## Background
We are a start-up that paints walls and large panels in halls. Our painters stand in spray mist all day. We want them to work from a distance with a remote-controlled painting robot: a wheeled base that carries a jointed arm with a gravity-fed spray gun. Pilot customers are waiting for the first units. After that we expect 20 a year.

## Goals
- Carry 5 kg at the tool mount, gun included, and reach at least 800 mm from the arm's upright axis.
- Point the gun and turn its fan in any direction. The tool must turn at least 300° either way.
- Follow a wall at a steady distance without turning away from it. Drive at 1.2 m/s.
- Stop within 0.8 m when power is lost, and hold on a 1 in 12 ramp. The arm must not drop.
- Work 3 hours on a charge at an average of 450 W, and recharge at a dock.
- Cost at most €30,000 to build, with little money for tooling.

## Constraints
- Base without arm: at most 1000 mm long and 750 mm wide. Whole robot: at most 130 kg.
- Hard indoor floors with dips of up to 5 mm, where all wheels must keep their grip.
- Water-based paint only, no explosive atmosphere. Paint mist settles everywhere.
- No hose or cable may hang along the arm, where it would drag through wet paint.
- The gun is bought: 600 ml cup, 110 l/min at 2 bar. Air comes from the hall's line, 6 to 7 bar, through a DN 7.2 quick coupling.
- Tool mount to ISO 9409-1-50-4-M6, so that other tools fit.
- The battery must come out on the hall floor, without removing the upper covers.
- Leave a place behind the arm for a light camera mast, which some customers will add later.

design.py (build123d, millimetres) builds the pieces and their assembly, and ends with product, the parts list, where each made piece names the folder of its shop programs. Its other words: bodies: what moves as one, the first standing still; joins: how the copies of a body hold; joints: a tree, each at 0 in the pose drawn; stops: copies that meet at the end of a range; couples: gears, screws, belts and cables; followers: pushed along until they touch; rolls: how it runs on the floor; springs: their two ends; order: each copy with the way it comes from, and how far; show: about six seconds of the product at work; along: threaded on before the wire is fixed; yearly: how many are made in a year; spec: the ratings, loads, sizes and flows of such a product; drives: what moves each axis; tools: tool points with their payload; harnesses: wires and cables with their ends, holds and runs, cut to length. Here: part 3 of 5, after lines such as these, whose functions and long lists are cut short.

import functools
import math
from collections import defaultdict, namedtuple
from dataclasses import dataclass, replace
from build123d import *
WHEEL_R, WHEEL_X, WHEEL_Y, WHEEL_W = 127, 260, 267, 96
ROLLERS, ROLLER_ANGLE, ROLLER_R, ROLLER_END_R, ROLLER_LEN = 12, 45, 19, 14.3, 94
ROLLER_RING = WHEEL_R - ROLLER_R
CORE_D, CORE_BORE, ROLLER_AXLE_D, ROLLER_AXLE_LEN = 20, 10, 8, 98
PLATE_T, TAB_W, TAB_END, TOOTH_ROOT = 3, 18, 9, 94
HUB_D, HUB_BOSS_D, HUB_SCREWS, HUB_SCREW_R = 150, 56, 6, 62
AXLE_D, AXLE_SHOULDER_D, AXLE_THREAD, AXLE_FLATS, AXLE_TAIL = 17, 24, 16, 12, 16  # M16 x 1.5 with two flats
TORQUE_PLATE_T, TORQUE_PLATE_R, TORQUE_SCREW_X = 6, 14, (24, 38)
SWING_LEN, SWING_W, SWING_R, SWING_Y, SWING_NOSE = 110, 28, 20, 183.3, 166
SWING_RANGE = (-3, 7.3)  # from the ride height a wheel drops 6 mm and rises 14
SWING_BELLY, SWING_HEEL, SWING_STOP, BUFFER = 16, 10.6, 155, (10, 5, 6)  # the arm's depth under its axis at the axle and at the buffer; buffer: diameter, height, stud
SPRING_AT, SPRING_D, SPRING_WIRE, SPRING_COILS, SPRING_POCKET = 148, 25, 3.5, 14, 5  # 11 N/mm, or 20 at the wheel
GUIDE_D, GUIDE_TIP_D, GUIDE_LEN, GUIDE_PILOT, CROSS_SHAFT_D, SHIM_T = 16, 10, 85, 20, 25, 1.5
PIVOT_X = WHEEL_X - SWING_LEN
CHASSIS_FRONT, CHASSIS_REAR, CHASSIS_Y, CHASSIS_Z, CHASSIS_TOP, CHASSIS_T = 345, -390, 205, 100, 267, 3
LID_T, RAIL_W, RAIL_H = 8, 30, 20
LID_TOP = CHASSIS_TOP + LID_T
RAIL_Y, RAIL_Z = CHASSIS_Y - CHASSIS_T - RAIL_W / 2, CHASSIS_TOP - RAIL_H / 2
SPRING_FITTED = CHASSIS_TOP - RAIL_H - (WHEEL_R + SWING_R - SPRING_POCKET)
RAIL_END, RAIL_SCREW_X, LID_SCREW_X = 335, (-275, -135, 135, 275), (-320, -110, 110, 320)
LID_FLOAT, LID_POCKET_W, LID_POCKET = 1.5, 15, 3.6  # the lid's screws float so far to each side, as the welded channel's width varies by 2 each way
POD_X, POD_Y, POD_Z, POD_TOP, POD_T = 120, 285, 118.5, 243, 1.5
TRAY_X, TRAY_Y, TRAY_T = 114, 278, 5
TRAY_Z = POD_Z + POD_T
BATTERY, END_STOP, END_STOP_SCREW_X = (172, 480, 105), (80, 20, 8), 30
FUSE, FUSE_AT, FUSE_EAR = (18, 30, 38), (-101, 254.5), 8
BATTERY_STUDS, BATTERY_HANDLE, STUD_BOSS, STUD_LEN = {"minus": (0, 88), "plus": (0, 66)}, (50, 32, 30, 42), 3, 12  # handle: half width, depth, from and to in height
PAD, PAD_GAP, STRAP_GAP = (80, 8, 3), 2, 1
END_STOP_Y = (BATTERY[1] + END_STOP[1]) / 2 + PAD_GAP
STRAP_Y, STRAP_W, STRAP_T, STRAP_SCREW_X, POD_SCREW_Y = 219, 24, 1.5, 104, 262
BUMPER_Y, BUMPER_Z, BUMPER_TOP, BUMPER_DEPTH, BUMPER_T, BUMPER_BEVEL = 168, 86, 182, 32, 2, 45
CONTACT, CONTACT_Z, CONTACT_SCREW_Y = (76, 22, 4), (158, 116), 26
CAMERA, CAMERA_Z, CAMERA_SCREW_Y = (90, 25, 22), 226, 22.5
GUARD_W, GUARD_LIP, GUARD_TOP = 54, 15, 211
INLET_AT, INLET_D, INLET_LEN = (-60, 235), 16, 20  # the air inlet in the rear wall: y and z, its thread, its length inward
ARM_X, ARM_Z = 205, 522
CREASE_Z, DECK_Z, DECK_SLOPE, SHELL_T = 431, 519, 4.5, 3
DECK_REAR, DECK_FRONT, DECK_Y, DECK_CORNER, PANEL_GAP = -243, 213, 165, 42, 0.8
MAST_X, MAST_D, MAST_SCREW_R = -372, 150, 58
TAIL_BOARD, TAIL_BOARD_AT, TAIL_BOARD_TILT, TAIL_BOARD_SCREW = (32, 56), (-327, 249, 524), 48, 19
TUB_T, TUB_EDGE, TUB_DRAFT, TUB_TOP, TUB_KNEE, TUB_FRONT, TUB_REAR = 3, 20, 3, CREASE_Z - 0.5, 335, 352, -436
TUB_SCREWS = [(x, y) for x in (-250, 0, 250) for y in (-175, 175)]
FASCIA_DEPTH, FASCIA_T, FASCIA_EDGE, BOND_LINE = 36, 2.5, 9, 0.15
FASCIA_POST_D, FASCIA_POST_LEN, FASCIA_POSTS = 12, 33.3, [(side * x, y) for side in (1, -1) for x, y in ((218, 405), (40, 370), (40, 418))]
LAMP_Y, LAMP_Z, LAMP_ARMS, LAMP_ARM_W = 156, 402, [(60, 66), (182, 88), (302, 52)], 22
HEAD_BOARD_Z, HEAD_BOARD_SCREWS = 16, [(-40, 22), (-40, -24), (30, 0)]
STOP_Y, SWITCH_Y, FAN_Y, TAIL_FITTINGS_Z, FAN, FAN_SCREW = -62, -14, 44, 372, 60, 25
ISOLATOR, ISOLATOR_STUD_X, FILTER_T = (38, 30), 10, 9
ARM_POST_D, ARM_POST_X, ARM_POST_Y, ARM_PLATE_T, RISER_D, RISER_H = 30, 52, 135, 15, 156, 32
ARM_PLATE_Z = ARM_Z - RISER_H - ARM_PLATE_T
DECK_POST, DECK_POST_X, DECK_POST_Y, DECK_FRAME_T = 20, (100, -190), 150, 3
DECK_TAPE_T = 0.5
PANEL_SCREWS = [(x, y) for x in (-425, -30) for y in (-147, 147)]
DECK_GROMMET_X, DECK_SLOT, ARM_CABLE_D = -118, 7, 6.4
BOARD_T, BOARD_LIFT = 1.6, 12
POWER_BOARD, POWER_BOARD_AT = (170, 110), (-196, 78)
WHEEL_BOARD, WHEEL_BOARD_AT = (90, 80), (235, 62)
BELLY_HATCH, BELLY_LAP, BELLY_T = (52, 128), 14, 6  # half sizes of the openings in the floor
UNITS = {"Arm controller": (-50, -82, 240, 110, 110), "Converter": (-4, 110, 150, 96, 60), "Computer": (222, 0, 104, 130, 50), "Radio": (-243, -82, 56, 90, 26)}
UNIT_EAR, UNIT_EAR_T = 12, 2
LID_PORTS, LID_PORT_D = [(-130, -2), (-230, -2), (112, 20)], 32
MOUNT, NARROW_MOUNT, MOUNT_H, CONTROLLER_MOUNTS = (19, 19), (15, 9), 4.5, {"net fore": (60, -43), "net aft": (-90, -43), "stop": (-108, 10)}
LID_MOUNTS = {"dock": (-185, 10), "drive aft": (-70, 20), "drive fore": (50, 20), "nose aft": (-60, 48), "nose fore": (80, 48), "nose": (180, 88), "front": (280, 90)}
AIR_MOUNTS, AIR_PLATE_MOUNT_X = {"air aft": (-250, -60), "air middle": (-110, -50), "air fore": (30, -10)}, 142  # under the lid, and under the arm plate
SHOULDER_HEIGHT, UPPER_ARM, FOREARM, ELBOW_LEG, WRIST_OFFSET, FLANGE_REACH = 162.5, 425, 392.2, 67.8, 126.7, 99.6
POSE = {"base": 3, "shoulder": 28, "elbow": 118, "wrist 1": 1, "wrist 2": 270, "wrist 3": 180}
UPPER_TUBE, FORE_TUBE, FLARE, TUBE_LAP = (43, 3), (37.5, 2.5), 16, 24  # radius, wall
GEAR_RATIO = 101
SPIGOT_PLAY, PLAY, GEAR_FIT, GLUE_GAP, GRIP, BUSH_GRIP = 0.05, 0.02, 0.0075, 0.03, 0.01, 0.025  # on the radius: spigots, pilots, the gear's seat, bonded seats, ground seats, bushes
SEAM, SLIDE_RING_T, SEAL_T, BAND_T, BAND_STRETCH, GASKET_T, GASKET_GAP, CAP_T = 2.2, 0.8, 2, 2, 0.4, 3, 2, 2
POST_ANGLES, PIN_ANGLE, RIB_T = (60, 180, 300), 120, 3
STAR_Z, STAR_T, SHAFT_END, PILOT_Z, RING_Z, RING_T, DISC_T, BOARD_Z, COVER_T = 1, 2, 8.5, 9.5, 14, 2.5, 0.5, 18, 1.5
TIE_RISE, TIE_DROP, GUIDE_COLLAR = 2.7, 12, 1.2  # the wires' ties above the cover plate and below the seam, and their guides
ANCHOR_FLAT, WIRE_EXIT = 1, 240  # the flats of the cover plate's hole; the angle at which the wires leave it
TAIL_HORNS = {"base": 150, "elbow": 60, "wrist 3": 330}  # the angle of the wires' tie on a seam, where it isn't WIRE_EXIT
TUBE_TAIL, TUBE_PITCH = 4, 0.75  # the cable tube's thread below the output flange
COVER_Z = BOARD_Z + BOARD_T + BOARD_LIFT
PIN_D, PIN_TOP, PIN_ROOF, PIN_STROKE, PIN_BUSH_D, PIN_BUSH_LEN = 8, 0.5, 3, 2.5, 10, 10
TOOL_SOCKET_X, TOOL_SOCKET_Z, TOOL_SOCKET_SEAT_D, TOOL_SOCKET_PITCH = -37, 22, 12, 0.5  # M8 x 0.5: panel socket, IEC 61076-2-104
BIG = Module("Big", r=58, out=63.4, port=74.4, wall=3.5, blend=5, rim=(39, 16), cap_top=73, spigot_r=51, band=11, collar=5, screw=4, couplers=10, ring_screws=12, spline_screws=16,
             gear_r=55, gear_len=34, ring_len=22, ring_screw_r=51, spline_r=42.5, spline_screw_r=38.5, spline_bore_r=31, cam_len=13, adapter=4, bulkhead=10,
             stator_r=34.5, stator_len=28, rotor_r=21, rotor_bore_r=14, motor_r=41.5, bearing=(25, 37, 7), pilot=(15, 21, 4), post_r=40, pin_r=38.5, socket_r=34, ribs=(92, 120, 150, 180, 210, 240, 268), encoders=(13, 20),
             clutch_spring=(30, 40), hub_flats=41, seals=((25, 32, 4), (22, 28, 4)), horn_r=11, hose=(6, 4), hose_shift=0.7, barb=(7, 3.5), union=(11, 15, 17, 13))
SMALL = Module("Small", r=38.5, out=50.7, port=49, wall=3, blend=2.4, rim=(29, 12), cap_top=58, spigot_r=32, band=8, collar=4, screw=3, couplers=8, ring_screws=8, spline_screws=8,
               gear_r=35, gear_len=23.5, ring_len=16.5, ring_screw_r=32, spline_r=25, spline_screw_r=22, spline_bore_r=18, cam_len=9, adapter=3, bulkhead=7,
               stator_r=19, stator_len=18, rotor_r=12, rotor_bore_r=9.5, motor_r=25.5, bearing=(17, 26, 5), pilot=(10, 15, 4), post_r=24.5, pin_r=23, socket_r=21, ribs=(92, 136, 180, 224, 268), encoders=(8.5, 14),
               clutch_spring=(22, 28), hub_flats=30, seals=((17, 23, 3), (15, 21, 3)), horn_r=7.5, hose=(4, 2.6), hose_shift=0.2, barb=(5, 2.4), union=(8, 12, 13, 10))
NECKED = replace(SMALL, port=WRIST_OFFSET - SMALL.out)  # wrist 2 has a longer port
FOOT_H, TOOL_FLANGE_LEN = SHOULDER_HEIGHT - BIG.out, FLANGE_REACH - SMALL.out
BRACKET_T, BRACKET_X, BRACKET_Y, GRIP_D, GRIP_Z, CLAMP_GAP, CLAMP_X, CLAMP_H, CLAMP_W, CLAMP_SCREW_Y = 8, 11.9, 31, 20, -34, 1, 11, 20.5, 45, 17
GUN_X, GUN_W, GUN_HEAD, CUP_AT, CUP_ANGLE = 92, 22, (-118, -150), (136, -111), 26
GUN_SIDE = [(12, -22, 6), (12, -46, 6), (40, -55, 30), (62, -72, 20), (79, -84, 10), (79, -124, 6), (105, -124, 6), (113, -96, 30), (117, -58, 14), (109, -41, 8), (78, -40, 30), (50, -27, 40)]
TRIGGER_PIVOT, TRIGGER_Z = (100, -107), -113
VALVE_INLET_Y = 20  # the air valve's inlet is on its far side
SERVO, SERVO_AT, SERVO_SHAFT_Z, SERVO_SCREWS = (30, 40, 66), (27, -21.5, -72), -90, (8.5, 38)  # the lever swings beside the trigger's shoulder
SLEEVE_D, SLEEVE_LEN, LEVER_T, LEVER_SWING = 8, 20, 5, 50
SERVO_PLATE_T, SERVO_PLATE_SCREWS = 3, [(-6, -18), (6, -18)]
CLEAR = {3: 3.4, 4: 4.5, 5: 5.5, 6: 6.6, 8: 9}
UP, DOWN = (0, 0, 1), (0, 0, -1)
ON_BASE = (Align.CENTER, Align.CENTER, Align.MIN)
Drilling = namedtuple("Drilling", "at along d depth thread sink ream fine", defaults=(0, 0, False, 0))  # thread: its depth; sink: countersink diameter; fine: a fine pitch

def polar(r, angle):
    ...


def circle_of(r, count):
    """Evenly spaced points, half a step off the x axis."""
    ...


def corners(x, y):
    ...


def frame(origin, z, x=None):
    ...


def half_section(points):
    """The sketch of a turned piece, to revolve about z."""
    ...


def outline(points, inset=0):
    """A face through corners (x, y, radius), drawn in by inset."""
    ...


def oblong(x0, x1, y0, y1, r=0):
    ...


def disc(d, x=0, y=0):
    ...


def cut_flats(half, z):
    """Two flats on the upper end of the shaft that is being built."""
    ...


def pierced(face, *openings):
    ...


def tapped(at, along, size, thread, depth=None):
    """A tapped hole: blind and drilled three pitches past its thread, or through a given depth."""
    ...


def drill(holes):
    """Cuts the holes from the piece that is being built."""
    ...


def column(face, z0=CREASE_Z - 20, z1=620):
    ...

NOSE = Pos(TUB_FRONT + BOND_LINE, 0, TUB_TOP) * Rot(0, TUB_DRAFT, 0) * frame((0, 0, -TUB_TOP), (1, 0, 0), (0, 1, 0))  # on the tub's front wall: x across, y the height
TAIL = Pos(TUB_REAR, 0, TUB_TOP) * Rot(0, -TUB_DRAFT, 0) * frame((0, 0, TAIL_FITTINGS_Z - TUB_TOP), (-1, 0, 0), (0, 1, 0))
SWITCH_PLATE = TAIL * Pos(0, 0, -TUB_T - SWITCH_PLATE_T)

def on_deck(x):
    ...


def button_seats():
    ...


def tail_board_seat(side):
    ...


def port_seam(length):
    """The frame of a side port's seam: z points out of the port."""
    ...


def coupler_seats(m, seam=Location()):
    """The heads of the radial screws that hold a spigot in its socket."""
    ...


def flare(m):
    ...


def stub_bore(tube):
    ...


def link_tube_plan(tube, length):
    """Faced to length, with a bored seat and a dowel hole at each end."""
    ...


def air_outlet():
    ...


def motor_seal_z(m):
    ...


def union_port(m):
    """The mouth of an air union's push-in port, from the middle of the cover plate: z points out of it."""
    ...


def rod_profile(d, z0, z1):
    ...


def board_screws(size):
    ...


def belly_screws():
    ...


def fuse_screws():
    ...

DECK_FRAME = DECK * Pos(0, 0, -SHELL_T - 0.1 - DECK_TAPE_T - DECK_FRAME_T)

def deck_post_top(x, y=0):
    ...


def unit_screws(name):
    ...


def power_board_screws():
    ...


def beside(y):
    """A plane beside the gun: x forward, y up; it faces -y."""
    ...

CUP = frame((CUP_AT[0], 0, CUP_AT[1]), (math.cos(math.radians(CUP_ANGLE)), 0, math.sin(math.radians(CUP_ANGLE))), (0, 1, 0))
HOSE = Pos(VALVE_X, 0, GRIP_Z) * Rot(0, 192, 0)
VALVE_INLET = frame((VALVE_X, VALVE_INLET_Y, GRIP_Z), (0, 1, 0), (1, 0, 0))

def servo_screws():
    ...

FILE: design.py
def make_servo_case():
    (x, y, z), (w, depth, h) = SERVO_AT, SERVO
    ears = -BRACKET_Y - SERVO_PLATE_T
    with BuildPart() as case:
        extrude(beside(y) * oblong(x - w / 2, x + w / 2, z - h / 2, z + h / 2, 3), depth)
        chamfer(case.faces().sort_by(Axis.Y)[0].edges(), 1.5)
        extrude(beside(ears) * oblong(x - w / 2, x + w / 2, z - h / 2 - 10, z + h / 2 + 10, 3), 3)
        drill([Drilling((x, y, SERVO_SHAFT_Z), (0, -1, 0), 12.1, 8), *(Drilling((sx, ears, sz), (0, -1, 0), CLEAR[3], 3) for sx, sz in servo_screws())])
    return case.part


def make_servo_output():
    with BuildPart() as output:
        revolve(half_section([(0, -8), (6, -8), (6, 2), (4, 2), (4, 1.8 + LEVER_T, 0.3), (1.5, 1.8 + LEVER_T), (1.5, -2), (0, -2)]), Axis.Z)
        cut_flats(3, 2)
    return output.part


def make_gun_body():
    with BuildPart() as gun:
        extrude(beside(0) * outline(GUN_SIDE), GUN_W / 2, both=True)
        fillet([e for f in gun.faces().filter_by(Axis.Y) for e in f.edges()], 4.5)
        extrude(frame((20, 0, GRIP_Z), (-1, 0, 0)) * disc(GRIP_D), 32)
        extrude(Pos(GUN_X, 0, GUN_HEAD[1]) * disc(31), GUN_HEAD[0] - GUN_HEAD[1])
        extrude(CUP * disc(19), -43)
        for x, d, top in ((87, 15, -20), (105, 12, -27)):  # fluid and fan knobs
            revolve(Pos(x, 0, 0) * half_section([(0, -46), (4, -46), (4, top - 11), (d / 2, top - 11, 1), (d / 2, top, 2), (0, top)]), Axis((x, 0, 0), UP))
        drill([Drilling((TRIGGER_PIVOT[0], GUN_W / 2, TRIGGER_PIVOT[1]), (0, -1, 0), 4.1, GUN_W)])
    return gun.part


def make_trigger():
    x, z = TRIGGER_PIVOT
    with BuildPart() as trigger:
        extrude(beside(0) * outline([(x + 5, z + 6, 4), (x + 5, z - 6, 4), (72, -116, 20), (58, -126, 8), (32, TRIGGER_Z, 30), (-8, TRIGGER_Z, 1), (-8, TRIGGER_Z + 4, 1), (34, TRIGGER_Z + 5, 30), (58, -110, 20)]), GUN_W / 2 + 2, both=True)
        add([column(oblong(68, 120, -GUN_W / 2 - 0.2, GUN_W / 2 + 0.2), -140, -90), column(oblong(-10, 58, 7, 20), -140, -90), column(oblong(-10, 58, -20, -7), -140, -90)], mode=Mode.SUBTRACT)
        extrude(beside(0) * disc(4, x, z), GUN_W / 2 + 3, both=True)
    return trigger.part


def make_air_cap():
    with BuildPart() as cap:
        revolve(half_section([(0.7, 0), (18, 0, 1), (18, -14, 2), (12, -14), (11, -17), (0.7, -17)]), Axis.Z)
        with Locations((10, 0, -26), (-10, 0, -26)):
            Cone(2.5, 4, 13, align=ON_BASE)
    return cap.part


def make_cup():
    """600 ml, with its lid and vent."""
    with BuildPart() as cup:
        outer = [(5, 0), (10, 0), (12, 10), (42, 40, 25), (48, 136), (52, 136, 1), (52, 152, 5), (8, 159, 2), (7, 165, 2), (0.6, 165)]
        revolve(Rot(90, 0, 0) * outline([*outer, (0.6, 157), (46.5, 150), (40.2, 40.8, 23), (5, 7)]), Axis.Z)
    return cup.part


def make_air_valve():
    """G1/4 elbow with a swivel nut, a throttle knob, a push-in inlet for 4 mm hose and, behind the throttle, a gauge port for 8 mm hose."""
    with BuildPart() as valve:
        extrude(frame((-12, 0, GRIP_Z), (-1, 0, 0), UP) * hexagon(22), 5)
        extrude(frame((-17, 0, GRIP_Z), (-1, 0, 0), UP) * outline([polar(10, angle) for angle in range(0, 360, 60)]), 17)
        revolve(frame((-34, 0, GRIP_Z), (-1, 0, 0), UP) * half_section([(0, 0), (3.5, 0), (3.5, 14), (6, 14), (6, 27, 1), (0, 27)]), Axis((0, 0, GRIP_Z), (1, 0, 0)))
        extrude(HOSE * disc(13), 32)
        extrude(HOSE * Pos(0, 0, 20) * disc(8), 12, mode=Mode.SUBTRACT)
        extrude(VALVE_INLET * disc(9), -VALVE_INLET_Y)
        extrude(VALVE_INLET * disc(SMALL.hose[0]), -12, mode=Mode.SUBTRACT)
    return valve.part


def make_test_nipple():
    """Shuts the hose tail until a gauge is pushed on."""
    with BuildPart() as nipple:
        revolve(half_section([(0, -12), (2.5, -12, 0.6), (2.5, 0), (4, 0), (4, 1), (2.5, 1), (2.5, 5, 0.5), (0, 5)]), Axis.Z)
    return nipple.part


def make_air_inlet():
    """A bulkhead fitting: outside, the plug of a DN 7.2 quick coupling (Euro profile); inside, a push-in port."""
    hose, bore = (d / 2 for d in BIG.hose)
    plug = [(6, 5), (6, 11, 0.5), (4.7, 12), (4.7, 14.5), (6, 16), (6, 19), (5, 20), (5, 25, 0.5), (3.6, 25), (3.6, 0)]
    with BuildPart() as inlet:
        revolve(half_section([(hose, -INLET_LEN), (INLET_D / 2, -INLET_LEN, 1), (INLET_D / 2, 5), *plug, (bore, -3), (bore, -6), (hose, -6)]), Axis.Z)
        extrude(pierced(hexagon(INLET_D + 4), disc(INLET_D - 2)), 5, dir=UP)
    return inlet.part


def make_tool_socket():
    """M8, eight poles."""
    with BuildPart() as jack:
        revolve(half_section([(0, -8), (4, -8), (4, 0), (5.5, 0), (5.5, 2), (3.5, 2), (3.5, 8), (0, 8)]), Axis.Z)
    return jack.part

def make_tool_plug():
    with BuildPart() as plug:
        revolve(half_section([(3.5, 2), (5, 2), (5, 27, 2), (0, 27), (0, 8), (3.5, 8)]), Axis.Z)
        extrude(frame((0, 0, 20), (-1, 0, 0)) * disc(7), 15)
    return plug.part


# ---------------------------------------------------------------- standard parts and bought units
HEADS = {"ISO4762": {3: (5.5, 3), 4: (7, 4), 5: (8.5, 5), 6: (10, 6), 8: (13, 8)}, "ISO7380": {3: (5.7, 1.65), 4: (7.6, 2.2), 5: (9.5, 2.75)}, "ISO7380-2": {6: (13.6, 3.3)}, "TAPPING": {2.9: (5.5, 2.4)}}
POWER_PINS = {"XT90": (4.5, 11), "XT60": (3.5, 7.2)}  # diameter, pitch
SOCKETS = {"XT90": (21.4, 10.4, 10), "XT60": (16, 8.6, 8), "Micro-Fit 2x5": (16.3, 7.3, 6), "JST XH 2": (7.7, 6.1, 5), "JST XH 4": (12.7, 6.1, 5), "JST XH 5": (15.2, 6.1, 5), "RJ45": (11.9, 6.9, 13), "USB-A": (12.5, 5.2, 12)}
UNIT_SOCKETS = {
    "Arm controller": {"supply": ("XT60", -20, 35), "arm": ("Micro-Fit 2x5", 60, 40), "net": ("RJ45", 100, -20), "stop": ("JST XH 4", -70, 10), "relays": ("JST XH 5", -70, 40)},
    "Converter": {"in": ("XT90", -55, -5), "out": ("XT60", -38, -32)},
    "Computer": {"supply": ("JST XH 4", -38, 45), "camera": ("USB-A", -38, 15), "arm": ("RJ45", -38, -15), "radio": ("RJ45", -38, -48)},
    "Radio": {"supply": ("JST XH 2", 0, 30), "net": ("RJ45", 0, -25)},
}


def hexagon(flats):
    return outline([polar(flats / math.sqrt(3), angle) for angle in range(30, 390, 60)])


def make_screw(name):
    standard, size = name.split()
    d, length = map(float, size.lstrip("M").split("x"))
    r, (head, height) = d / 2, HEADS.get(standard, {}).get(d, (0, 0))
    top = {"ISO4762": [(r, 0), (head / 2, 0), (head / 2, height, 0.09 * d)], "ISO10642": [(r, -0.62 * d), (1.12 * d, 0)]}
    dome = [(r, 0), (head / 2, 0), (head / 2, 0.15 * height), (0.45 * head, 0.4 * height), (0.34 * head, 0.72 * height), (0.22 * head, height)]
    with BuildPart() as screw:
        revolve(half_section([(0, -length), (r, -length, 0.1 * d), *top.get(standard, dome), (0, height)]), Axis.Z)
        extrude(Pos(0, 0, height) * hexagon((0.78 if standard == "ISO4762" else 0.55) * d), -0.42 * d, mode=Mode.SUBTRACT)
    return screw.part


def make_dowel(d, length):
    with BuildPart() as dowel:
        revolve(half_section(rod_profile(d, 0, length)), Axis.Z)
    return dowel.part


def make_standoff(length, flats):
    with BuildPart() as standoff:
        extrude(hexagon(flats), length)
        extrude(disc(3), -6)
        extrude(Pos(0, 0, length) * disc(3), -7, mode=Mode.SUBTRACT)
    return standoff.part


def make_bush(size):
    bore, outside, length, flange, t = size
    with BuildPart() as bush:
        revolve(half_section([(bore / 2, -length), (outside / 2 + BUSH_GRIP, -length, 0.3), (outside / 2 + BUSH_GRIP, 0), (flange / 2, 0), (flange / 2, t), (bore / 2, t)]), Axis.Z)
    return bush.part


def make_grommet(hole, panel, bore):
    r, lip = hole / 2, hole / 2 + 1
    with BuildPart() as grommet:
        revolve(half_section([(bore / 2, -1.5, 0.6), (lip, -1.5, 1), (lip, 0), (r, 0), (r, panel), (lip, panel), (lip, panel + 1.5, 1), (bore / 2, panel + 1.5, 0.6)]), Axis.Z)
    return grommet.part


def make_gland():
    """Tightened on the arm's cable."""
    with BuildPart() as gland:
        revolve(half_section([(0, -8), (6, -8, 0.5), (6, 5.5), (8.4, 5.5), (8.4, 16), (6, 22), (0, 22)]), Axis.Z)
        extrude(Rot(0, 0, 90) * hexagon(15), 3.5)
        add(column(disc(ARM_CABLE_D), -8, 22), mode=Mode.SUBTRACT)
    return gland.part


def make_tie_mount(length, width):
    with BuildPart() as mount:
        extrude(oblong(-length / 2, length / 2, -width / 2, width / 2, 2), 1.5)
        Box(9, 5, MOUNT_H, align=ON_BASE)
        with Locations((0, 0, 1.5)):
            Box(4.5, 5, 1.7, align=ON_BASE, mode=Mode.SUBTRACT)
    return mount.part


def make_panel_switch(d, length, head):
    """head: its profile above the panel."""
    with BuildPart() as switch:
        revolve(Rot(90, 0, 0) * outline([(0, -length), (d / 2, -length), (d / 2, 0), *head]), Axis.Z)
    return switch.part


def make_panel_nut(d):
    with BuildPart() as nut:
        extrude(pierced(hexagon(d + 4), disc(d)), -3, dir=UP)
    return nut.part


def make_axle_nut():
    with BuildPart() as nut:
        extrude(Rot(0, 0, 90) * hexagon(24), 8)
        revolve(half_section([(AXLE_THREAD / 2, 0), (14, 0, 1.8), (14, 8, 1.8), (AXLE_THREAD / 2, 8)]), Axis.Z, mode=Mode.INTERSECT)
    return nut.part


def power_pins(kind, mouth):
    d, pitch = POWER_PINS[kind]
    for side in (1, -1):
        extrude(mouth * Pos(0, 0, 0.5) * disc(d, side * pitch / 2), SOCKETS[kind][2])


def make_unit(name):
    _, _, length, width, height = UNITS[name]
    with BuildPart() as unit:
        extrude(oblong(-length / 2, length / 2, -width / 2, width / 2, 3), height)
        extrude(oblong(-length / 2 - UNIT_EAR, length / 2 + UNIT_EAR, -width / 2, width / 2, 3), UNIT_EAR_T)
        drill([Drilling((x, y, UNIT_EAR_T), DOWN, CLEAR[4], UNIT_EAR_T) for x, y in corners((length + UNIT_EAR) / 2, width / 2 - 10)])
        if name in ("Converter", "Computer"):  # cooling fins
            add([column(oblong(-20, length, y - 2.5, y + 2.5), height - 10, height) for y in range(10 - width // 2, width // 2, 10)], mode=Mode.SUBTRACT)
        for kind, x, y in UNIT_SOCKETS[name].values():
            w, h, depth = SOCKETS[kind]
            add(column(oblong(x - w / 2, x + w / 2, y - h / 2, y + h / 2), height - depth, height), mode=Mode.SUBTRACT)
            if kind in POWER_PINS:
                power_pins(kind, frame((x, y, height), DOWN, (1, 0, 0)))
    return unit.part


def power_stud(seat):
    """An M6 terminal on the piece that is being built; its nut and boot aren't drawn"""
    extrude(seat * disc(14), STUD_BOSS)
    extrude(seat * disc(6), STUD_LEN)


def make_battery():
    (half, depth, low, high), end = BATTERY_HANDLE, BATTERY[1] / 2
    with BuildPart() as battery:
        Box(*BATTERY, align=ON_BASE)
        fillet(battery.edges().filter_by(Axis.Y), 4)
        add(column(pierced(oblong(-half, half, end - 20, end + depth, 10), oblong(6 - half, half - 6, end - 14, end + depth - 6, 4)), low, high))
        for x, z in BATTERY_STUDS.values():
            power_stud(frame((x, end, z), (0, 1, 0)))
    return battery.part


def make_main_switch():
    """It goes in from behind the panel."""
    d, length = ISOLATOR
    with BuildPart() as switch:
        revolve(half_section([(0, -length), (d / 2, -length, 1), (d / 2, 0), (11, 0), (11, 10, 0.5), (9, 10), (9, 13), (0, 13)]), Axis.Z)
        extrude(oblong(-3, 3, -8, 8, 2), 24)
        for side in (1, -1):
            power_stud(frame((side * ISOLATOR_STUD_X, 0, -length), DOWN))
    return switch.part


def make_slot_seal():
    """A rubber H profile that shuts the deck panel's slot."""
    start, end, half = DECK_GROMMET_X + 8, -RISER_D / 2 - 1.5, DECK_SLOT / 2
    with BuildPart() as seal:
        add(column(oblong(start, end, -half - 1.5, half + 1.5), -1, SHELL_T + 1))
        add([column(oblong(start, end, side * half, side * 2 * half), 0, SHELL_T) for side in (1, -1)], mode=Mode.SUBTRACT)
    return seal.part


def make_fuse_holder():
    (w, length, height), (x, y) = FUSE, FUSE_AT
    with BuildPart() as holder:
        extrude(oblong(-w / 2, w / 2, -length / 2, length / 2, 2), height)
        extrude(oblong(-w / 2, w / 2, -length / 2 - FUSE_EAR, length / 2 + FUSE_EAR, 2), UNIT_EAR_T)
        drill([Drilling((sx - x, sy - y, UNIT_EAR_T), DOWN, CLEAR[3], UNIT_EAR_T) for sx, sy in fuse_screws()])
    return holder.part


def contact_holes():
    return [tapped((side * CONTACT_SCREW_Y, 0, 0), UP, 3, 3.5, 3.5) for side in (1, -1)]


def make_contact():
    w, h, t = CONTACT
    with BuildPart() as contact:
        extrude(oblong(-w / 2, w / 2, -h / 2, h / 2, 2), t)
        extrude(disc(10), -6)
        drill(contact_holes())
    return contact.part


def camera_holes():
    return [tapped((side * CAMERA_SCREW_Y, 0, 0), UP, 3, 4) for side in (1, -1)]


def make_camera():
    w, h, depth = CAMERA
    with BuildPart() as camera:
        extrude(oblong(-w / 2, w / 2, -h / 2, h / 2, h / 2 - 0.5), depth)
        chamfer(camera.faces().sort_by(Axis.Z)[-1].edges(), 1.5)
        extrude(oblong(-6.2, 6.2, -3.5, 3.5), 6.5, mode=Mode.SUBTRACT)  # USB-C
        drill([*camera_holes(), *(Drilling((x, 0, depth), DOWN, d, 3) for x, d in ((-31, 11), (-15, 11), (6, 13), (31, 11)))])
    return camera.part


def fan_holes():
    return [tapped((x, y, 0), DOWN, 4, 15, 15) for x, y in corners(FAN_SCREW, FAN_SCREW)]


def make_fan_frame():
    with BuildPart() as fan:
        extrude(pierced(oblong(-FAN / 2, FAN / 2, -FAN / 2, FAN / 2, 4), disc(FAN - 3)), -15, dir=UP)
        for strut in (disc(24), oblong(-FAN / 2, FAN / 2, -1.5, 1.5), oblong(-1.5, 1.5, -FAN / 2, FAN / 2)):
            add(column(strut, -15, -13))
        add(column(disc(6), -13, -4))
        drill(fan_holes())
    return fan.part


def make_fan_filter():
    """Its mat isn't drawn"""
    with BuildPart() as guard:
        extrude(pierced(oblong(-FAN / 2, FAN / 2, -FAN / 2, FAN / 2, 4), disc(FAN - 3), *(disc(CLEAR[4], x, y) for x, y in corners(FAN_SCREW, FAN_SCREW))), FILTER_T, dir=UP)
        add([column(oblong(-FAN / 2, FAN / 2, y - 1, y + 1), FILTER_T - 2, FILTER_T) for y in range(-18, 19, 9)])
    return guard.part


def make_impeller():
    with BuildPart() as impeller:
        revolve(half_section([(3.03, -12.9), (12, -12.9), (12, -1.5), (0, -1.5), (0, -3.9), (3.03, -3.9)]), Axis.Z)
        with Locations(*[Rot(0, 0, k * 360 / 7) * Pos(19, 0, -7) * Rot(35, 0, 0) for k in range(7)]):
            Box(16, 13, 1)
    return impeller.part


# ---------------------------------------------------------------- where each copy sits, and the order of assembly
PLACES, BODIES = defaultdict(list), defaultdict(list, chassis=[])
JOINS, JOINTS, DRIVES, COUPLES, FOLLOWERS, STOPS, SPRINGS, TYRES, ORDER = [], [], [], [], [], [], [], [], []
MOUNTS, HORNS, FLIP, BAY = {}, {}, Rot(0, 180, 0), Pos(0, 0, TRAY_Z + TRAY_T)
AIR_ENDS = {}  # each air fitting's copy and mouth


def point(place, *at):
    return [round(v, 4) for v in (place * Pos(*at or (0, 0, 0))).position]


def way(place, along=UP):
    return [round(v, 6) for v in (place * Pos(*along)).position - place.position]


def copy(name, place, body="chassis"):
    PLACES[name].append(place)
    BODIES[body].append(f"{name}-{len(PLACES[name])}")
    return BODIES[body][-1]


def put(steps, copies, place, along=UP, travel=40, **how):
    steps.append({"put": copies, "from": way(place, along), "travel": travel, **how})
    return copies


def fit(steps, name, place, body="chassis", along=UP, travel=40, join=None, **how):
    """One copy, which comes in along a way of its own frame; join is (other copy, kind)."""
    (one,) = put(steps, [copy(name, place, body)], place, along, travel, **how)
    if join:
        JOINS.append([one, *join])
    return one


def fit_all(steps, name, places, body="chassis", travel=20):
    """Copies that come in along their own z; those that come the same way share a step."""
    alike = defaultdict(list)
    for place in places:
        alike[tuple(round(v, 3) for v in way(place))].append(place)
    return [one for row in alike.values() for one in put(steps, [copy(name, place, body) for place in row], row[0], UP, travel)]


def screws(steps, size, places, body="chassis"):
    return fit_all(steps, size, places, body, float(size.rpartition("x")[2]) + 16)


def fit_group(steps, name, group, place, along=UP, travel=40):
    steps.append({"group": name, "steps": group})
    put(steps, ["@" + name], place, along, travel)


def stick_mounts(steps, on, places, kind="Tie mount", body="chassis"):
    for (name, place), one in zip(places.items(), fit_all(steps, kind, list(places.values()), body)):
        MOUNTS[name] = one, place
        JOINS.append([one, on, "glue"])


def joint(name, on, moves, place, kind="hinge", **more):
    JOINTS.append({"name": name, "type": kind, "on": on, "moves": moves, "at": point(place), "axis": way(place), **more})


def fit_wheel(name, place, hand):
    """A hub motor, two plates and twelve rollers."""
    steps, wheel, plate = [], name + " wheel", "Right-hand wheel plate" if hand > 0 else "Left-hand wheel plate"
    motor = put(steps, [copy("Hub motor axle", place, name + " swing arm"), copy("Hub motor shell", place, wheel)], place)
    joint(wheel, name + " swing arm", wheel, frame(place.position, (0, 1, 0)))
    DRIVES.append({"joint": wheel, "by": motor, "rated": 12, "peak": 30, "speed": 680, "brake": True})  # 150 W at this speed are 12.6 N m; the brake holds 8
    for side in (place, place * FLIP):
        fit(steps, plate, side * Pos(0, 0, WHEEL_W / 2 - PLATE_T), wheel)
        screws(steps, "Button screw M5x10", [side * Pos(x, y, WHEEL_W / 2) for x, y in circle_of(HUB_SCREW_R, HUB_SCREWS)], wheel)
    TYRES.append([wheel])
    for k in range(ROLLERS):
        seat, body, group = place * Rot(0, 0, k * 360 / ROLLERS) * Pos(0, ROLLER_RING) * Rot(0, hand * ROLLER_ANGLE, 0), f"{name} roller {k + 1}", []
        core = fit(group, "Roller core", seat, body)
        TYRES[-1].append(fit(group, "Roller", seat, body, travel=100, join=(core, "overmould")))
        for end in (seat, seat * FLIP):
            fit(group, "Roller bush", end * Pos(0, 0, ROLLER_LEN / 2), body, travel=12, join=(core, "press"))
        fit(group, "Roller axle", seat, wheel, travel=100)
        fit_group(steps, body, group, seat, (0, 1, 0), 45)
        screws(steps, "Button screw M5x10", [end * Pos(0, 0, ROLLER_AXLE_LEN / 2 + PLATE_T) for end in (seat, seat * FLIP)], wheel)
        joint(body, wheel, body, seat)
    fit_group(ORDER, wheel, steps, place, UP, 70)


def fit_chassis():
    front, rear = frame((CHASSIS_FRONT, 0, 0), (-1, 0, 0), (0, -1, 0)), frame((CHASSIS_REAR, 0, 0), (1, 0, 0), (0, 1, 0))
    channel = fit(ORDER, "Chassis channel", Pos(0, 0, CHASSIS_Z))
    front_wall = fit(ORDER, "Front wall", front, along=DOWN, join=(channel, "weld"))  # MIG
    fit(ORDER, "Rear wall", rear, along=DOWN, join=(channel, "weld"))
    fit(ORDER, "Camera guard", Pos(CHASSIS_FRONT, 0, GUARD_TOP - BUMPER_T), along=(1, 0, 0), join=(front_wall, "weld"))
    fit(ORDER, "Bumper", front * Pos(0, (BUMPER_Z + BUMPER_TOP) / 2, -BUMPER_DEPTH), along=DOWN, join=(front_wall, "weld"))
    fit(ORDER, "Battery tray", Pos(0, 0, TRAY_Z), along=(0, 1, 0), travel=500, join=(channel, "weld"))
    fit_all(ORDER, "Charging contact", [front * Pos(0, z, -BUMPER_DEPTH) * FLIP for z in CONTACT_Z])
    screws(ORDER, "Button screw M3x5", [front * Pos(side * CONTACT_SCREW_Y, z, BUMPER_T - BUMPER_DEPTH) for z in CONTACT_Z for side in (1, -1)])
    inlet = rear * Pos(*INLET_AT) * FLIP
    AIR_ENDS["inlet"] = fit(ORDER, "Air inlet", inlet, travel=25), inlet * Pos(0, 0, -INLET_LEN) * FLIP
    fit(ORDER, "Inlet nut", inlet * Pos(0, 0, -CHASSIS_T), along=DOWN, travel=25)
    fit(ORDER, "Depth camera", front * Pos(0, CAMERA_Z) * FLIP)
    screws(ORDER, "Button screw M3x6", [front * Pos(side * CAMERA_SCREW_Y, CAMERA_Z, CHASSIS_T) for side in (1, -1)])
    for side in (1, -1):
        fit(ORDER, "Battery strap", BAY * Pos(0, side * STRAP_Y, BATTERY[2] + STRAP_GAP))  # a fixed hoop, which the battery slides through
        screws(ORDER, "Button screw M4x6", [BAY * Pos(x, side * STRAP_Y, STRAP_T) for x in (-STRAP_SCREW_X, STRAP_SCREW_X)])
    fit(ORDER, "Main fuse", BAY * Pos(*FUSE_AT))
    screws(ORDER, "Button screw M3x6", [BAY * Pos(x, y, UNIT_EAR_T) for x, y in fuse_screws()])
    stick_mounts(ORDER, channel, {"floor": Pos(310, 0, CHASSIS_Z + CHASSIS_T)})

    arms = {}
    for end, fore in ((1, "front"), (-1, "rear")):
        group, axis = [], frame((end * PIVOT_X, 0, WHEEL_R), (0, -end, 0), (end, 0, 0))
        fit(group, "Cross shaft", axis)
        for side, flank in ((1, "left"), (-1, "right")):
            body, place, bushed = f"{fore} {flank} swing arm", Pos(0, side * SWING_Y) * axis, []
            arm = fit(bushed, "Swing arm", place, body)
            for face in (place, place * FLIP):
                fit(bushed, "Pivot bush", face * Pos(0, 0, SWING_W / 2), body, travel=15, join=(arm, "press"))
            (stop,) = fit_all(bushed, "Rebound buffer", [place * frame((SWING_STOP, -SWING_HEEL, 0), (0, -1, 0))], body)
            fit_group(group, body, bushed, Location(), (0, side, 0))
            STOPS.append({"joint": body, "at": SWING_RANGE[0], "between": [stop, channel]})
            joint(body, "chassis", body, place, range=SWING_RANGE)  # the overhung wheel loads the bushes, whose friction, some 20 N at the wheel, damps it
            arms[end, side] = f"{fore} {flank}", body, place, arm
        fit_group(ORDER, fore + " suspension", group, Location(), UP, 180)
        for face in (axis, axis * FLIP):  # picked from 0.5 to 2.5 thick, to fill the welded channel's width
            fit(ORDER, "Shaft shim", face * Pos(0, 0, CHASSIS_Y - CHASSIS_T - SHIM_T), along=(0, 1, 0), travel=160)
        screws(ORDER, "Cap screw M8x20", [face * Pos(0, 0, CHASSIS_Y) for face in (axis, axis * FLIP)])
    for (end, side), (name, body, place, arm) in arms.items():
        fit_wheel(name, frame((end * WHEEL_X, side * WHEEL_Y, WHEEL_R), (0, side, 0), (-side, 0, 0)), -end * side)
        inner = frame((end * WHEEL_X, side * (SWING_Y - SWING_W / 2), WHEEL_R), (0, -side, 0), (end, 0, 0))
        fit(ORDER, "Torque plate", inner, body, travel=20)
        screws(ORDER, "Cap screw M6x20", [inner * Pos(x, 0, TORQUE_PLATE_T) for x in TORQUE_SCREW_X], body)
        fit(ORDER, "Axle nut", inner * Pos(0, 0, TORQUE_PLATE_T), body, travel=15)  # 60 N m, with threadlocker; the motor's plugs pass through it one by one
        seat = Pos(end * (PIVOT_X + SPRING_AT), side * SWING_Y, WHEEL_R + SWING_R - SPRING_POCKET)
        spring = fit(ORDER, "Suspension spring" if end > 0 else "Rear suspension spring", seat, travel=130)
        SPRINGS.append({"copy": spring, "from": ["chassis", point(seat, 0, 0, SPRING_FITTED)], "to": [body, point(seat)]})
    for side in (1, -1):
        group, rail = [], Pos(0, side * RAIL_Y, RAIL_Z) * Rot(0, 0, 90 - 90 * side)
        fit(group, "Top rail", rail)
        for end in (1, -1):
            top, (_, body, _, arm) = Pos(end * (PIVOT_X + SPRING_AT), side * SWING_Y, CHASSIS_TOP), arms[end, side]
            guide = fit(group, "Spring guide", top * Pos(0, 0, -RAIL_H), along=DOWN)
            screws(group, "Sunk screw M6x35", [top])
            STOPS.append({"joint": body, "at": SWING_RANGE[1], "between": [arm, guide]})
        fit_group(ORDER, f"rail {side:+}", group, rail, UP, 110)  # with the wheels hanging, 140 N press it down the last 9 mm
        screws(ORDER, "Button screw M5x12", [frame((x, side * CHASSIS_Y, RAIL_Z), (0, side, 0)) for x in RAIL_SCREW_X])


def close_chassis():
    """What a service opens goes in last: the wheel boards from below, the battery from the left."""
    for end, fore in ((1, "front"), (-1, "rear")):
        group, floor = [], Pos(end * WHEEL_BOARD_AT[0], 0, CHASSIS_Z)
        fit(group, "Belly plate", floor * Pos(0, 0, -BELLY_T))
        for turn in (0, 180):
            fit_board(group, "Wheel board", floor * Rot(0, 0, turn) * Pos(0, WHEEL_BOARD_AT[1]), board_screws(WHEEL_BOARD))
        fit_group(ORDER, fore + " belly", group, floor, DOWN)
        screws(ORDER, "Sunk screw M3x10", [floor * Pos(x, y, -BELLY_T) * FLIP for x, y in belly_screws()])
    fit(ORDER, "Battery", BAY, along=(0, 1, 0), travel=560)
    for side in (1, -1):
        group, stop = [], BAY * Pos(0, side * END_STOP_Y)
        bar = fit(group, "Battery stop", stop)
        fit(group, "Battery pad", stop * frame((0, -side * END_STOP[1] / 2, END_STOP[2] / 2), (0, -side, 0), (1, 0, 0)), join=(bar, "glue"))
        fit_group(ORDER, f"battery stop {side:+}", group, stop, (0, side, 0))
        fit_all(ORDER, "Cap screw M4x12", [stop * Pos(x, 0, END_STOP[2]) for x in (-END_STOP_SCREW_X, END_STOP_SCREW_X)], travel=BATTERY[2] + 10)
    for side in (1, -1):
        fit(ORDER, "Battery pod", frame((0, side * POD_Y, (POD_Z + POD_TOP) / 2), (0, -side, 0), (side, 0, 0)), along=DOWN, travel=120)
        screws(ORDER, "Button screw M4x6", [Pos(x, side * POD_SCREW_Y, POD_Z) * FLIP for x in (-STRAP_SCREW_X, STRAP_SCREW_X)])


def fit_board(steps, name, floor, holes):
    fit_all(steps, "Short standoff", [floor * Pos(x, y) for x, y in holes])
    fit(steps, name, floor * Pos(0, 0, BOARD_LIFT), travel=160)
    screws(steps, "Button screw M3x6", [floor * Pos(x, y, BOARD_LIFT + BOARD_T) for x, y in holes])


def fit_lamp_board(steps, name, lens, seat, holes):
    """Screwed from behind into brass inserts; resin doesn't melt, so they are set in the lens's posts with epoxy."""
    inserts = fit_all(steps, "Insert M3", [seat * Pos(x, y, BOARD_T) * FLIP for x, y in holes])
    JOINS.extend([insert, lens, "glue"] for insert in inserts)
    fit(steps, name, seat, along=DOWN)
    screws(steps, "Button screw M3x6", [seat * Pos(x, y) * FLIP for x, y in holes])


def head_board_seat(side):
    return NOSE * Pos(side * LAMP_Y, LAMP_Z, HEAD_BOARD_Z)


def fit_body():
    group, lid = [], Pos(0, 0, LID_TOP)
    arm_posts = [(ARM_X + x, y) for x, y in corners(ARM_POST_X, ARM_POST_Y)]
    deck_posts = [(deck_post_top(x).X, side * DECK_POST_Y) for x in DECK_POST_X for side in (1, -1)]
    plate = fit(group, "Lid", Pos(0, 0, CHASSIS_TOP))
    for name, spots, size in (("Arm post", arm_posts, "Cap screw M8x25"), ("Front deck post", deck_posts[:2], "Cap screw M6x20"), ("Rear deck post", deck_posts[2:], "Cap screw M6x20")):
        fit_all(group, name, [lid * Pos(x, y) for x, y in spots])
        screws(group, size, [Pos(x, y, CHASSIS_TOP) * FLIP for x, y in spots])
    for x, y in LID_PORTS:
        fit(group, "Lid grommet", Pos(x, y, CHASSIS_TOP), travel=12, join=(plate, "snap"))
    stick_mounts(group, plate, {name: lid * Pos(*at) for name, at in LID_MOUNTS.items()})
    stick_mounts(group, plate, {"under lid": frame((-112, 120, CHASSIS_TOP), DOWN, (0, -1, 0))})
    stick_mounts(group, plate, {name: frame((*at, CHASSIS_TOP), DOWN, (1, 0, 0)) for name, at in AIR_MOUNTS.items()})
    for post, (x, y), along in (("Front", deck_posts[0], (-1, 0, 0)), ("Rear", deck_posts[2], DOWN)):
        stick_mounts(group, post + " deck post-1", {post.lower() + " post": frame((x, y - DECK_POST / 2, 440), (0, -1, 0), along)})
    fit_group(ORDER, "lid", group, lid)
    screws(ORDER, "Flanged screw M6x16", [lid * Pos(x, side * RAIL_Y, -LID_POCKET) for x in LID_SCREW_X for side in (1, -1)])

    group, nose = [], []
    tub = fit(group, "Tub", Location())
    fit(group, "Switch plate", SWITCH_PLATE, along=DOWN)
    fit(group, "Stop button", TAIL * Pos(STOP_Y, 0), travel=45)
    fit(group, "Switch nut", SWITCH_PLATE * Pos(STOP_Y, 0), along=DOWN)
    fit(group, "Main switch", SWITCH_PLATE * Pos(SWITCH_Y, 0), along=DOWN)
    fit(group, "Switch nut", TAIL * Pos(SWITCH_Y, 0) * FLIP, along=DOWN)
    fan = SWITCH_PLATE * Pos(FAN_Y, 0)
    DRIVES.append({"joint": "fan", "by": put(group, [copy("Fan frame", fan), copy("Fan impeller", fan, "impeller")], fan, DOWN), "rated": 0.003, "peak": 0.005, "speed": 24000})
    joint("fan", "chassis", "impeller", fan * Pos(0, 0, -8))
    fit(group, "Fan filter", TAIL * Pos(FAN_Y, 0))  # the fan blows inward, so that clean air leaves by the seams and scoops
    screws(group, "Button screw M4x25", [TAIL * Pos(FAN_Y + x, y, FILTER_T) for x, y in corners(FAN_SCREW, FAN_SCREW)])
    stick_mounts(group, tub, {"tail": lid * Pos(-335, 130, TUB_T) * Rot(0, 0, 200)})
    fascia = fit(nose, "Fascia", NOSE)
    for side, flank in ((1, "Left"), (-1, "Right")):
        lens = fit(nose, flank + " head lens", NOSE, along=DOWN, join=(fascia, "glue"))
        fit_lamp_board(nose, flank + " head lamp board", lens, head_board_seat(side), [(side * x, y) for x, y in HEAD_BOARD_SCREWS])
    JOINS.extend([post, fascia, "glue"] for post in put(nose, [copy("Fascia post", NOSE * Pos(*at)) for at in FASCIA_POSTS], NOSE, DOWN))
    fit_group(group, "nose", nose, NOSE)
    screws(group, "Tapping screw 2.9x9.5", [NOSE * Pos(x, y, -BOND_LINE - TUB_T - 0.05) * FLIP for x, y in FASCIA_POSTS])
    fit_group(ORDER, "tub", group, lid, UP, 300)
    fit_all(ORDER, "Washer 5", [lid * Pos(x, y, TUB_T) for x, y in TUB_SCREWS])
    screws(ORDER, "Button screw M5x10", [lid * Pos(x, y, TUB_T + 1.2) for x, y in TUB_SCREWS])

    fit_board(ORDER, "Power board", lid * Pos(*POWER_BOARD_AT), power_board_screws())
    for name, (x, y, *_) in UNITS.items():
        fit(ORDER, name, lid * Pos(x, y), travel=280)
        screws(ORDER, "Button screw M4x10", [lid * Pos(sx, sy, UNIT_EAR_T) for sx, sy in unit_screws(name)])
        if name == "Arm controller":
            stick_mounts(ORDER, name + "-1", {key: lid * Pos(x + dx, y + dy, UNITS[name][4]) * Rot(0, 0, 180) for key, (dx, dy) in CONTROLLER_MOUNTS.items()})
            stick_mounts(ORDER, name + "-1", {"battery": frame((x - 105, y + UNITS[name][3] / 2, LID_TOP + 70), (0, 1, 0), (-1, 0, 1))})
    fit(ORDER, "Arm plate", Pos(ARM_X, 0, ARM_PLATE_Z))
    screws(ORDER, "Cap screw M8x30", [Pos(x, y, ARM_PLATE_Z + ARM_PLATE_T) for x, y in arm_posts])
    stick_mounts(ORDER, "Arm plate-1", {"air plate": frame((AIR_PLATE_MOUNT_X, 0, ARM_PLATE_Z), DOWN, (1, 0, 0))})

    group = []
    shell = fit(group, "Shell", Location())
    tape = fit(group, "Deck tape", DECK_FRAME * Pos(0, 0, DECK_FRAME_T), along=DOWN, travel=150, join=(shell, "glue"))
    ledge = fit(group, "Deck frame", DECK_FRAME, along=DOWN, travel=150, join=(tape, "glue"))
    stick_mounts(group, ledge, {side + " frame": DECK_FRAME * Pos(on_deck(DECK_REAR), y) * FLIP * Rot(0, 0, 90) for side, y in (("left", 100), ("right", -100))})
    for side, flank in ((1, "Left"), (-1, "Right")):
        fit(group, flank + " scoop", Location(), travel=100, join=(shell, "glue"))
        lens = fit(group, flank + " tail lens", Location(), along=way(tail_board_seat(side)), travel=40, join=(shell, "glue"))
        fit_lamp_board(group, "Tail lamp board", lens, tail_board_seat(side), [(0, -TAIL_BOARD_SCREW), (0, TAIL_BOARD_SCREW)])
        fit(group, flank + " tail panel", Location(), along=DOWN, travel=150, join=(shell, "glue"))
    for seat in button_seats():
        fit(group, "Push button", seat * Pos(0, 0, 0.14), travel=30)  # its flat collar stands on the curved skin
        fit(group, "Button nut", seat * Pos(0, 0, -SHELL_T), along=DOWN, travel=30)
    fit_group(ORDER, "shell", group, lid, UP, 150)
    screws(ORDER, "Sunk screw M4x12", [DECK_FRAME * Pos(on_deck(x), side * DECK_POST_Y, DECK_FRAME_T) for x in DECK_POST_X for side in (1, -1)])
    fit(ORDER, "Mast cover", LEDGE * Pos(on_deck(MAST_X), 0))
    screws(ORDER, "Sunk screw M3x6", [LEDGE * Pos(on_deck(MAST_X) + x, y, SHELL_T) for x, y in circle_of(MAST_SCREW_R, 4)])
    group = []
    panel = fit(group, "Deck panel", LEDGE)
    fit(group, "Deck grommet", LEDGE * Pos(DECK_GROMMET_X, 0), travel=8, join=(panel, "snap"))
    fit(group, "Slot seal", LEDGE, along=(1, 0, 0), join=(panel, "snap"))
    fit_group(ORDER, "deck panel", group, LEDGE)
    screws(ORDER, "Sunk screw M3x6", [LEDGE * Pos(x, y, SHELL_T) for x, y in PANEL_SCREWS])


def output_seam(m, place, turn):
    return place * Pos(0, 0, -m.out) * Rot(0, 0, turn)


LEDGE = DECK_FRAME * Pos(0, 0, DECK_FRAME_T + DECK_TAPE_T)
FOOT = Pos(ARM_X, 0, ARM_Z)
AT, SEAMS = {}, {}  # each joint's housing, and the seam at its output
SEAMS["base"] = FOOT * Pos(0, 0, FOOT_H)
AT["base"] = SEAMS["base"] * Rot(0, 0, POSE["base"] - 90) * Pos(0, 0, BIG.out)
SEAMS["shoulder"] = AT["base"] * port_seam(BIG.port)
AT["shoulder"] = SEAMS["shoulder"] * Rot(0, 0, POSE["shoulder"]) * Pos(0, 0, BIG.out)
AT["elbow"] = AT["shoulder"] * Pos(UPPER_ARM, 0, 0) * Rot(0, 0, 180)
SEAMS["elbow"] = output_seam(BIG, AT["elbow"], 180 - POSE["elbow"])
ELBOW = SEAMS["elbow"] * Pos(0, 0, -ELBOW_LEG)
AT["wrist 1"] = ELBOW * Pos(FOREARM, 0, 0) * FLIP
SEAMS["wrist 1"] = output_seam(SMALL, AT["wrist 1"], POSE["wrist 1"])
AT["wrist 2"] = SEAMS["wrist 1"] * port_seam(NECKED.port).inverse()
SEAMS["wrist 2"] = output_seam(SMALL, AT["wrist 2"], POSE["wrist 2"])
AT["wrist 3"] = SEAMS["wrist 2"] * port_seam(SMALL.port).inverse()
SEAMS["wrist 3"] = output_seam(SMALL, AT["wrist 3"], POSE["wrist 3"])
TOOL = SEAMS["wrist 3"] * Pos(0, 0, -TOOL_FLANGE_LEN)
TOOL_SOCKET = TOOL * frame((TOOL_SOCKET_X, 0, TOOL_SOCKET_Z), (-1, 0, 0), UP)
AIR_OUTLET = TOOL * frame(air_outlet().at, air_outlet().along, UP)
LINKS = ["chassis", "shoulder link", "upper arm", "forearm", "wrist 1 link", "wrist 2 link", "tool"]

MODULES = {"base": BIG, "shoulder": BIG, "elbow": BIG, "wrist 1": SMALL, "wrist 2": NECKED, "wrist 3": SMALL}
TORQUES = {"Big": (108, 150), "Small": (11, 28)}  # rated: the gear's limit on average, for which the motors give 111 and 16 after the seals' drag and 30 % of loss; peak: the controller's limit


def tube_tail(name):
    """The frame of a cable tube's tail: z points out of it, and y to the wires."""
    return SEAMS[name] * Rot(0, 0, TAIL_HORNS.get(name, WIRE_EXIT)) * frame((0, 0, -TUBE_TAIL), DOWN, (0, 1, 0))


def build_joint(name):
    """One joint module, built on the bench: from the gear's side, then from the cap's."""
    m, at, seam, k = MODULES[name], AT[name], SEAMS[name], list(MODULES).index(name)
    rides = name in ("base", "shoulder")  # the housing turns and the output stands
    case, output, rotor, pin, solenoid = LINKS[k + rides], LINKS[k + 1 - rides], name + " rotor", name + " brake", name + " solenoid"
    top, steps, size = at * Pos(0, 0, m.top), [], m.name + " "

    def bearing(steps, kind, z, outer_body, inner_body, along, travel):
        return put(steps, [copy(size + kind + " outer ring", at * Pos(0, 0, z), outer_body), copy(size + kind + " inner ring", at * Pos(0, 0, z), inner_body)], at, along, travel)

    housing = fit(steps, "Necked housing" if m is NECKED else size + "housing", at, case)
    fit(steps, size + "wave washer", at, case, DOWN, 90)
    _, rear = bearing(steps, "rotor bearing", m.rear_z, case, rotor, DOWN, 90)
    stator = fit(steps, size + "stator", at, case, DOWN, 80, (housing, "glue"))
    group = []
    shaft = fit(group, size + "rotor shaft", at, rotor)
    magnets = fit(group, size + "rotor", at, rotor, DOWN, 60, (shaft, "glue"))
    fit_group(steps, rotor, group, at, DOWN, 100)
    group = []
    adapter = fit(group, size + "adapter plate", at, case)
    fit(group, size + "motor seal", at * Pos(0, 0, motor_seal_z(m) + m.seals[0][2]) * FLIP, case, DOWN, 20, (adapter, "press"))  # a fitting sleeve leads its lip on to the shaft
    seated, front = bearing(group, "rotor bearing", m.seat_z - m.bearing[2], case, rotor, UP, 12)
    fit_group(steps, name + " adapter", group, at, DOWN, 50)
    turned = seam * Pos(0, 0, m.out)
    fixed, ring, cam = put(steps, [copy(size + "flexspline", at, case), copy(size + "rigid ring", turned, output), copy(size + "wave generator", at, rotor)], at, DOWN, 45)
    screws(steps, {4: "Cap screw M4x35", 3: "Cap screw M3x25"}[m.screw], [at * Pos(x, y, m.gear_z - m.ring_len) * FLIP for x, y in circle_of(m.ring_screw_r, m.ring_screws)], case)
    group = []
    flange = fit(group, size + "output flange", seam, output)
    fit(group, size + "output seal", seam * Pos(0, 0, m.seal_floor), output, UP, 10, (flange, "press"))  # keeps the grease out of the hollow shaft
    fit_group(steps, name + " output flange", group, seam, DOWN)
    screws(steps, {4: "Cap screw M4x12", 3: "Cap screw M3x10"}[m.screw], [seam * Pos(x, y) * FLIP for x, y in circle_of(m.spline_screw_r, m.spline_screws)], output)

    fit(steps, size + "clutch washer", top, rotor)
    star = fit(steps, size + "brake star", top * Pos(0, 0, STAR_Z), name + " star")
    washer = fit(steps, size + "pressure washer", top * Pos(0, 0, STAR_Z + STAR_T), rotor)
    fit(steps, size + "spring washer", top, rotor)
    fit(steps, size + "clutch shim", top, rotor)  # picked from 0.1 to 1.5 thick, until a torque wrench on the hub shows the slip torque within 10 %
    # The encoders and the cable tube are one cartridge. It unscrews, and so frees the clutch, the output flange and the gear.
    group = []
    hub = fit(group, size + "encoder hub", top, rotor)
    pilot, _ = bearing(group, "pilot bearing", m.top + PILOT_Z, rotor, output, UP, 30)  # pressed in with retaining compound, as the magnet ring pulls at it
    fit(group, size + "rotor encoder ring", top, rotor, join=(hub, "glue"))
    tube = fit(group, size + "cable tube", turned, output, DOWN, 20)
    fit(group, size + "output encoder ring", top, output, join=(tube, "glue"))
    fit_group(steps, name + " encoders", group, at, UP, 110)
    fit(steps, size + "tube nut", seam, output, DOWN, 20)  # hub and nut are set with threadlocker
    bush = fit(steps, size + "wire bush", tube_tail(name), output, travel=20, join=(tube, "glue"))
    brake = top * Pos(*polar(m.pin_r, PIN_ANGLE))
    fit(steps, "Brake bush", brake, case, join=(housing, "press"))
    spring = fit(steps, "Brake spring", brake * Pos(0, 0, -PIN_BUSH_LEN), case)
    catch = fit(steps, "Brake pin", brake, pin)
    posts = [top * Rot(0, 0, angle) * Pos(m.post_r, 0) for angle in POST_ANGLES]
    fit_all(steps, "Long standoff", posts, case, 40)
    group = []
    board = fit(group, size + "drive board", top * Pos(0, 0, BOARD_Z), case)
    coil, plunger = put(group, [copy("Brake coil", brake, case), copy("Brake plunger", brake, solenoid)], brake, DOWN, 10)
    JOINS.append([coil, board, "solder"])
    fit_group(steps, name + " board", group, at)
    fit_all(steps, "Short standoff", [post * Pos(0, 0, BOARD_Z + BOARD_T) for post in posts], case)
    group, place = [], top * Pos(0, 0, COVER_Z)
    plate = fit(group, size + "cover plate", place, case)
    cover = place * Pos(0, 0, COVER_T)
    keyed = cover * Rot(0, 0, WIRE_EXIT - 180)
    anchor = fit(group, "Wire anchor" if m is BIG else "Wrist wire anchor", keyed, case, travel=20, join=(plate, "glue"))
    HORNS[name] = {"cap": (anchor, keyed * Pos(-m.horn_r, 0, TIE_RISE)), "tail": (bush, tube_tail(name) * frame((-m.wire_slot / 2, m.pilot[0] / 2 - 1.2, TIE_DROP - TUBE_TAIL), DOWN, (1, 0, 0)))}
    fit_group(steps, name + " cover plate", group, place)
    group, kind = [], "Reducing " if name == "elbow" else size  # the union gets its hose on the bench, and the hose goes down the hollow shaft ahead of it
    union, spindle = put(group, [copy(kind + "air union", cover, case), copy(kind + "air spindle", cover, output)], cover)
    fit_group(steps, name + " air union", group, cover, UP, 20)
    JOINS.append([union, anchor, "glue"])  # with neutral silicone, so that it lifts out; the anchor's saddle takes its drag
    AIR_ENDS.update({name + " port": (union, cover * union_port(m)), name + " barb": (spindle, cover * Pos(0, 0, m.barb_z) * FLIP)})

    JOINS.extend([[rear, shaft, "press"], [front, shaft, "press"], [cam, shaft, "press"], [seated, adapter, "press"], [pilot, hub, "press"]])
    joint(name, LINKS[k], LINKS[k + 1], seam, range=RANGES[name])
    joint(rotor, case, rotor, at)
    # Dry bronze on steel (friction 0.18), set to slip at 1.6 N m, in a wrist 0.18. At the joint that is 160 and 18 N m: 1.5 times its rating,
    # and under the gear's momentary peak of 284 and 54. The springs are pressed 4.7 and 7 mm, so 0.3 mm of wear costs 6 % at most.
    joint(name + " clutch", rotor, name + " star", top, holds_by=[washer, star])
    for body in (solenoid, pin):
        joint(body, case, body, brake, "slide", range=[0, PIN_STROKE])
    FOLLOWERS.append({"joint": pin, "between": [catch, plunger], "toward": 1})
    COUPLES.append({"follows": rotor, "drive": name, "ratio": -GEAR_RATIO if rides else GEAR_RATIO, "between": [cam, ring], "unit": True})
    DRIVES.append({"joint": name, "by": [stator, magnets], "rated": TORQUES[m.name][0], "peak": TORQUES[m.name][1], "speed": 180, "brake": True})
    DRIVES.append({"joint": solenoid, "by": [coil, plunger], "rated": 1, "peak": 1.2, "speed": 200})  # pulled in at 48 V for 50 ms, then held at a quarter of that
    STOPS.extend({"joint": solenoid, "at": end, "between": [plunger, coil]} for end in (0, PIN_STROKE))
    SPRINGS.append({"copy": spring, "from": [case, point(brake, 0, 0, -PIN_BUSH_LEN)], "to": [pin, point(brake, 0, 0, PIN_TOP - PIN_ROOF)]})
    return steps


def couple(m, seam, body):
    """Screws a spigot into its socket, and stretches the rubber ring over the screws."""
    screws(ORDER, {4: "Sunk screw M4x12", 3: "Sunk screw M3x10"}[m.screw], coupler_seats(m, seam), body)
    ORDER.append({"put": [copy(m.name + " rubber ring", seam, body)], "in_place": "opened"})


def seal_seam(name, body, along):
    m, seam = MODULES[name], SEAMS[name]
    rings = [(" seam seal", seam), (" slide ring", seam * Pos(0, 0, SEAM - SLIDE_RING_T))]
    for ring, place in rings[:: along[2]]:
        fit(ORDER, m.name + ring, place, body, along, 15)


def mount_joint(name):
    """A module whose output goes into the socket before it."""
    m, seam, body = MODULES[name], SEAMS[name], LINKS[list(MODULES).index(name)]
    seal_seam(name, body, UP)
    fit_group(ORDER, name + " joint", build_joint(name), seam, UP, 20)
    couple(m, seam, body)


def build_link(name, size, length, start, end, flanges, body):
    group = []
    tube = fit(group, name, start * Pos(0, 0, FLARE), body)
    for k, ((flange, m), seam, hole) in enumerate(zip(flanges, (start, end), link_tube_plan(size, length)[1])):
        lined, chord = [], math.sqrt(stub_bore(size) ** 2 - (NARROW_MOUNT[1] / 2) ** 2)
        stub = fit(lined, flange, seam, body)
        stick_mounts(lined, stub, {f"{body} {k + 1}": seam * frame((0, chord * (-1) ** k, flare(m) + TUBE_LAP - 8.5), (0, -(-1) ** k, 0), (0, 0, (-1) ** k))}, "Narrow tie mount", body)
        side = 1 if m is BIG else -1  # across from the dowel
        stick_mounts(lined, stub, {f"{body} air {k + 1}": seam * frame((side * chord, 0, flare(m) + TUBE_LAP - 8.5), (-side, 0, 0), (0, 0, (-1) ** k))}, "Narrow tie mount", body)
        fit_group(group, f"{body} flange {k + 1}", lined, seam, DOWN, 30)
        JOINS.append([stub, tube, "glue"])
        fit(group, "Dowel 4x6", start * Pos(0, 0, FLARE) * frame(hole.at, hole.along), body, DOWN, 10, (stub, "press"))
    fit_group(ORDER, name.lower(), group, start, UP, 20)
    couple(BIG, start, body)
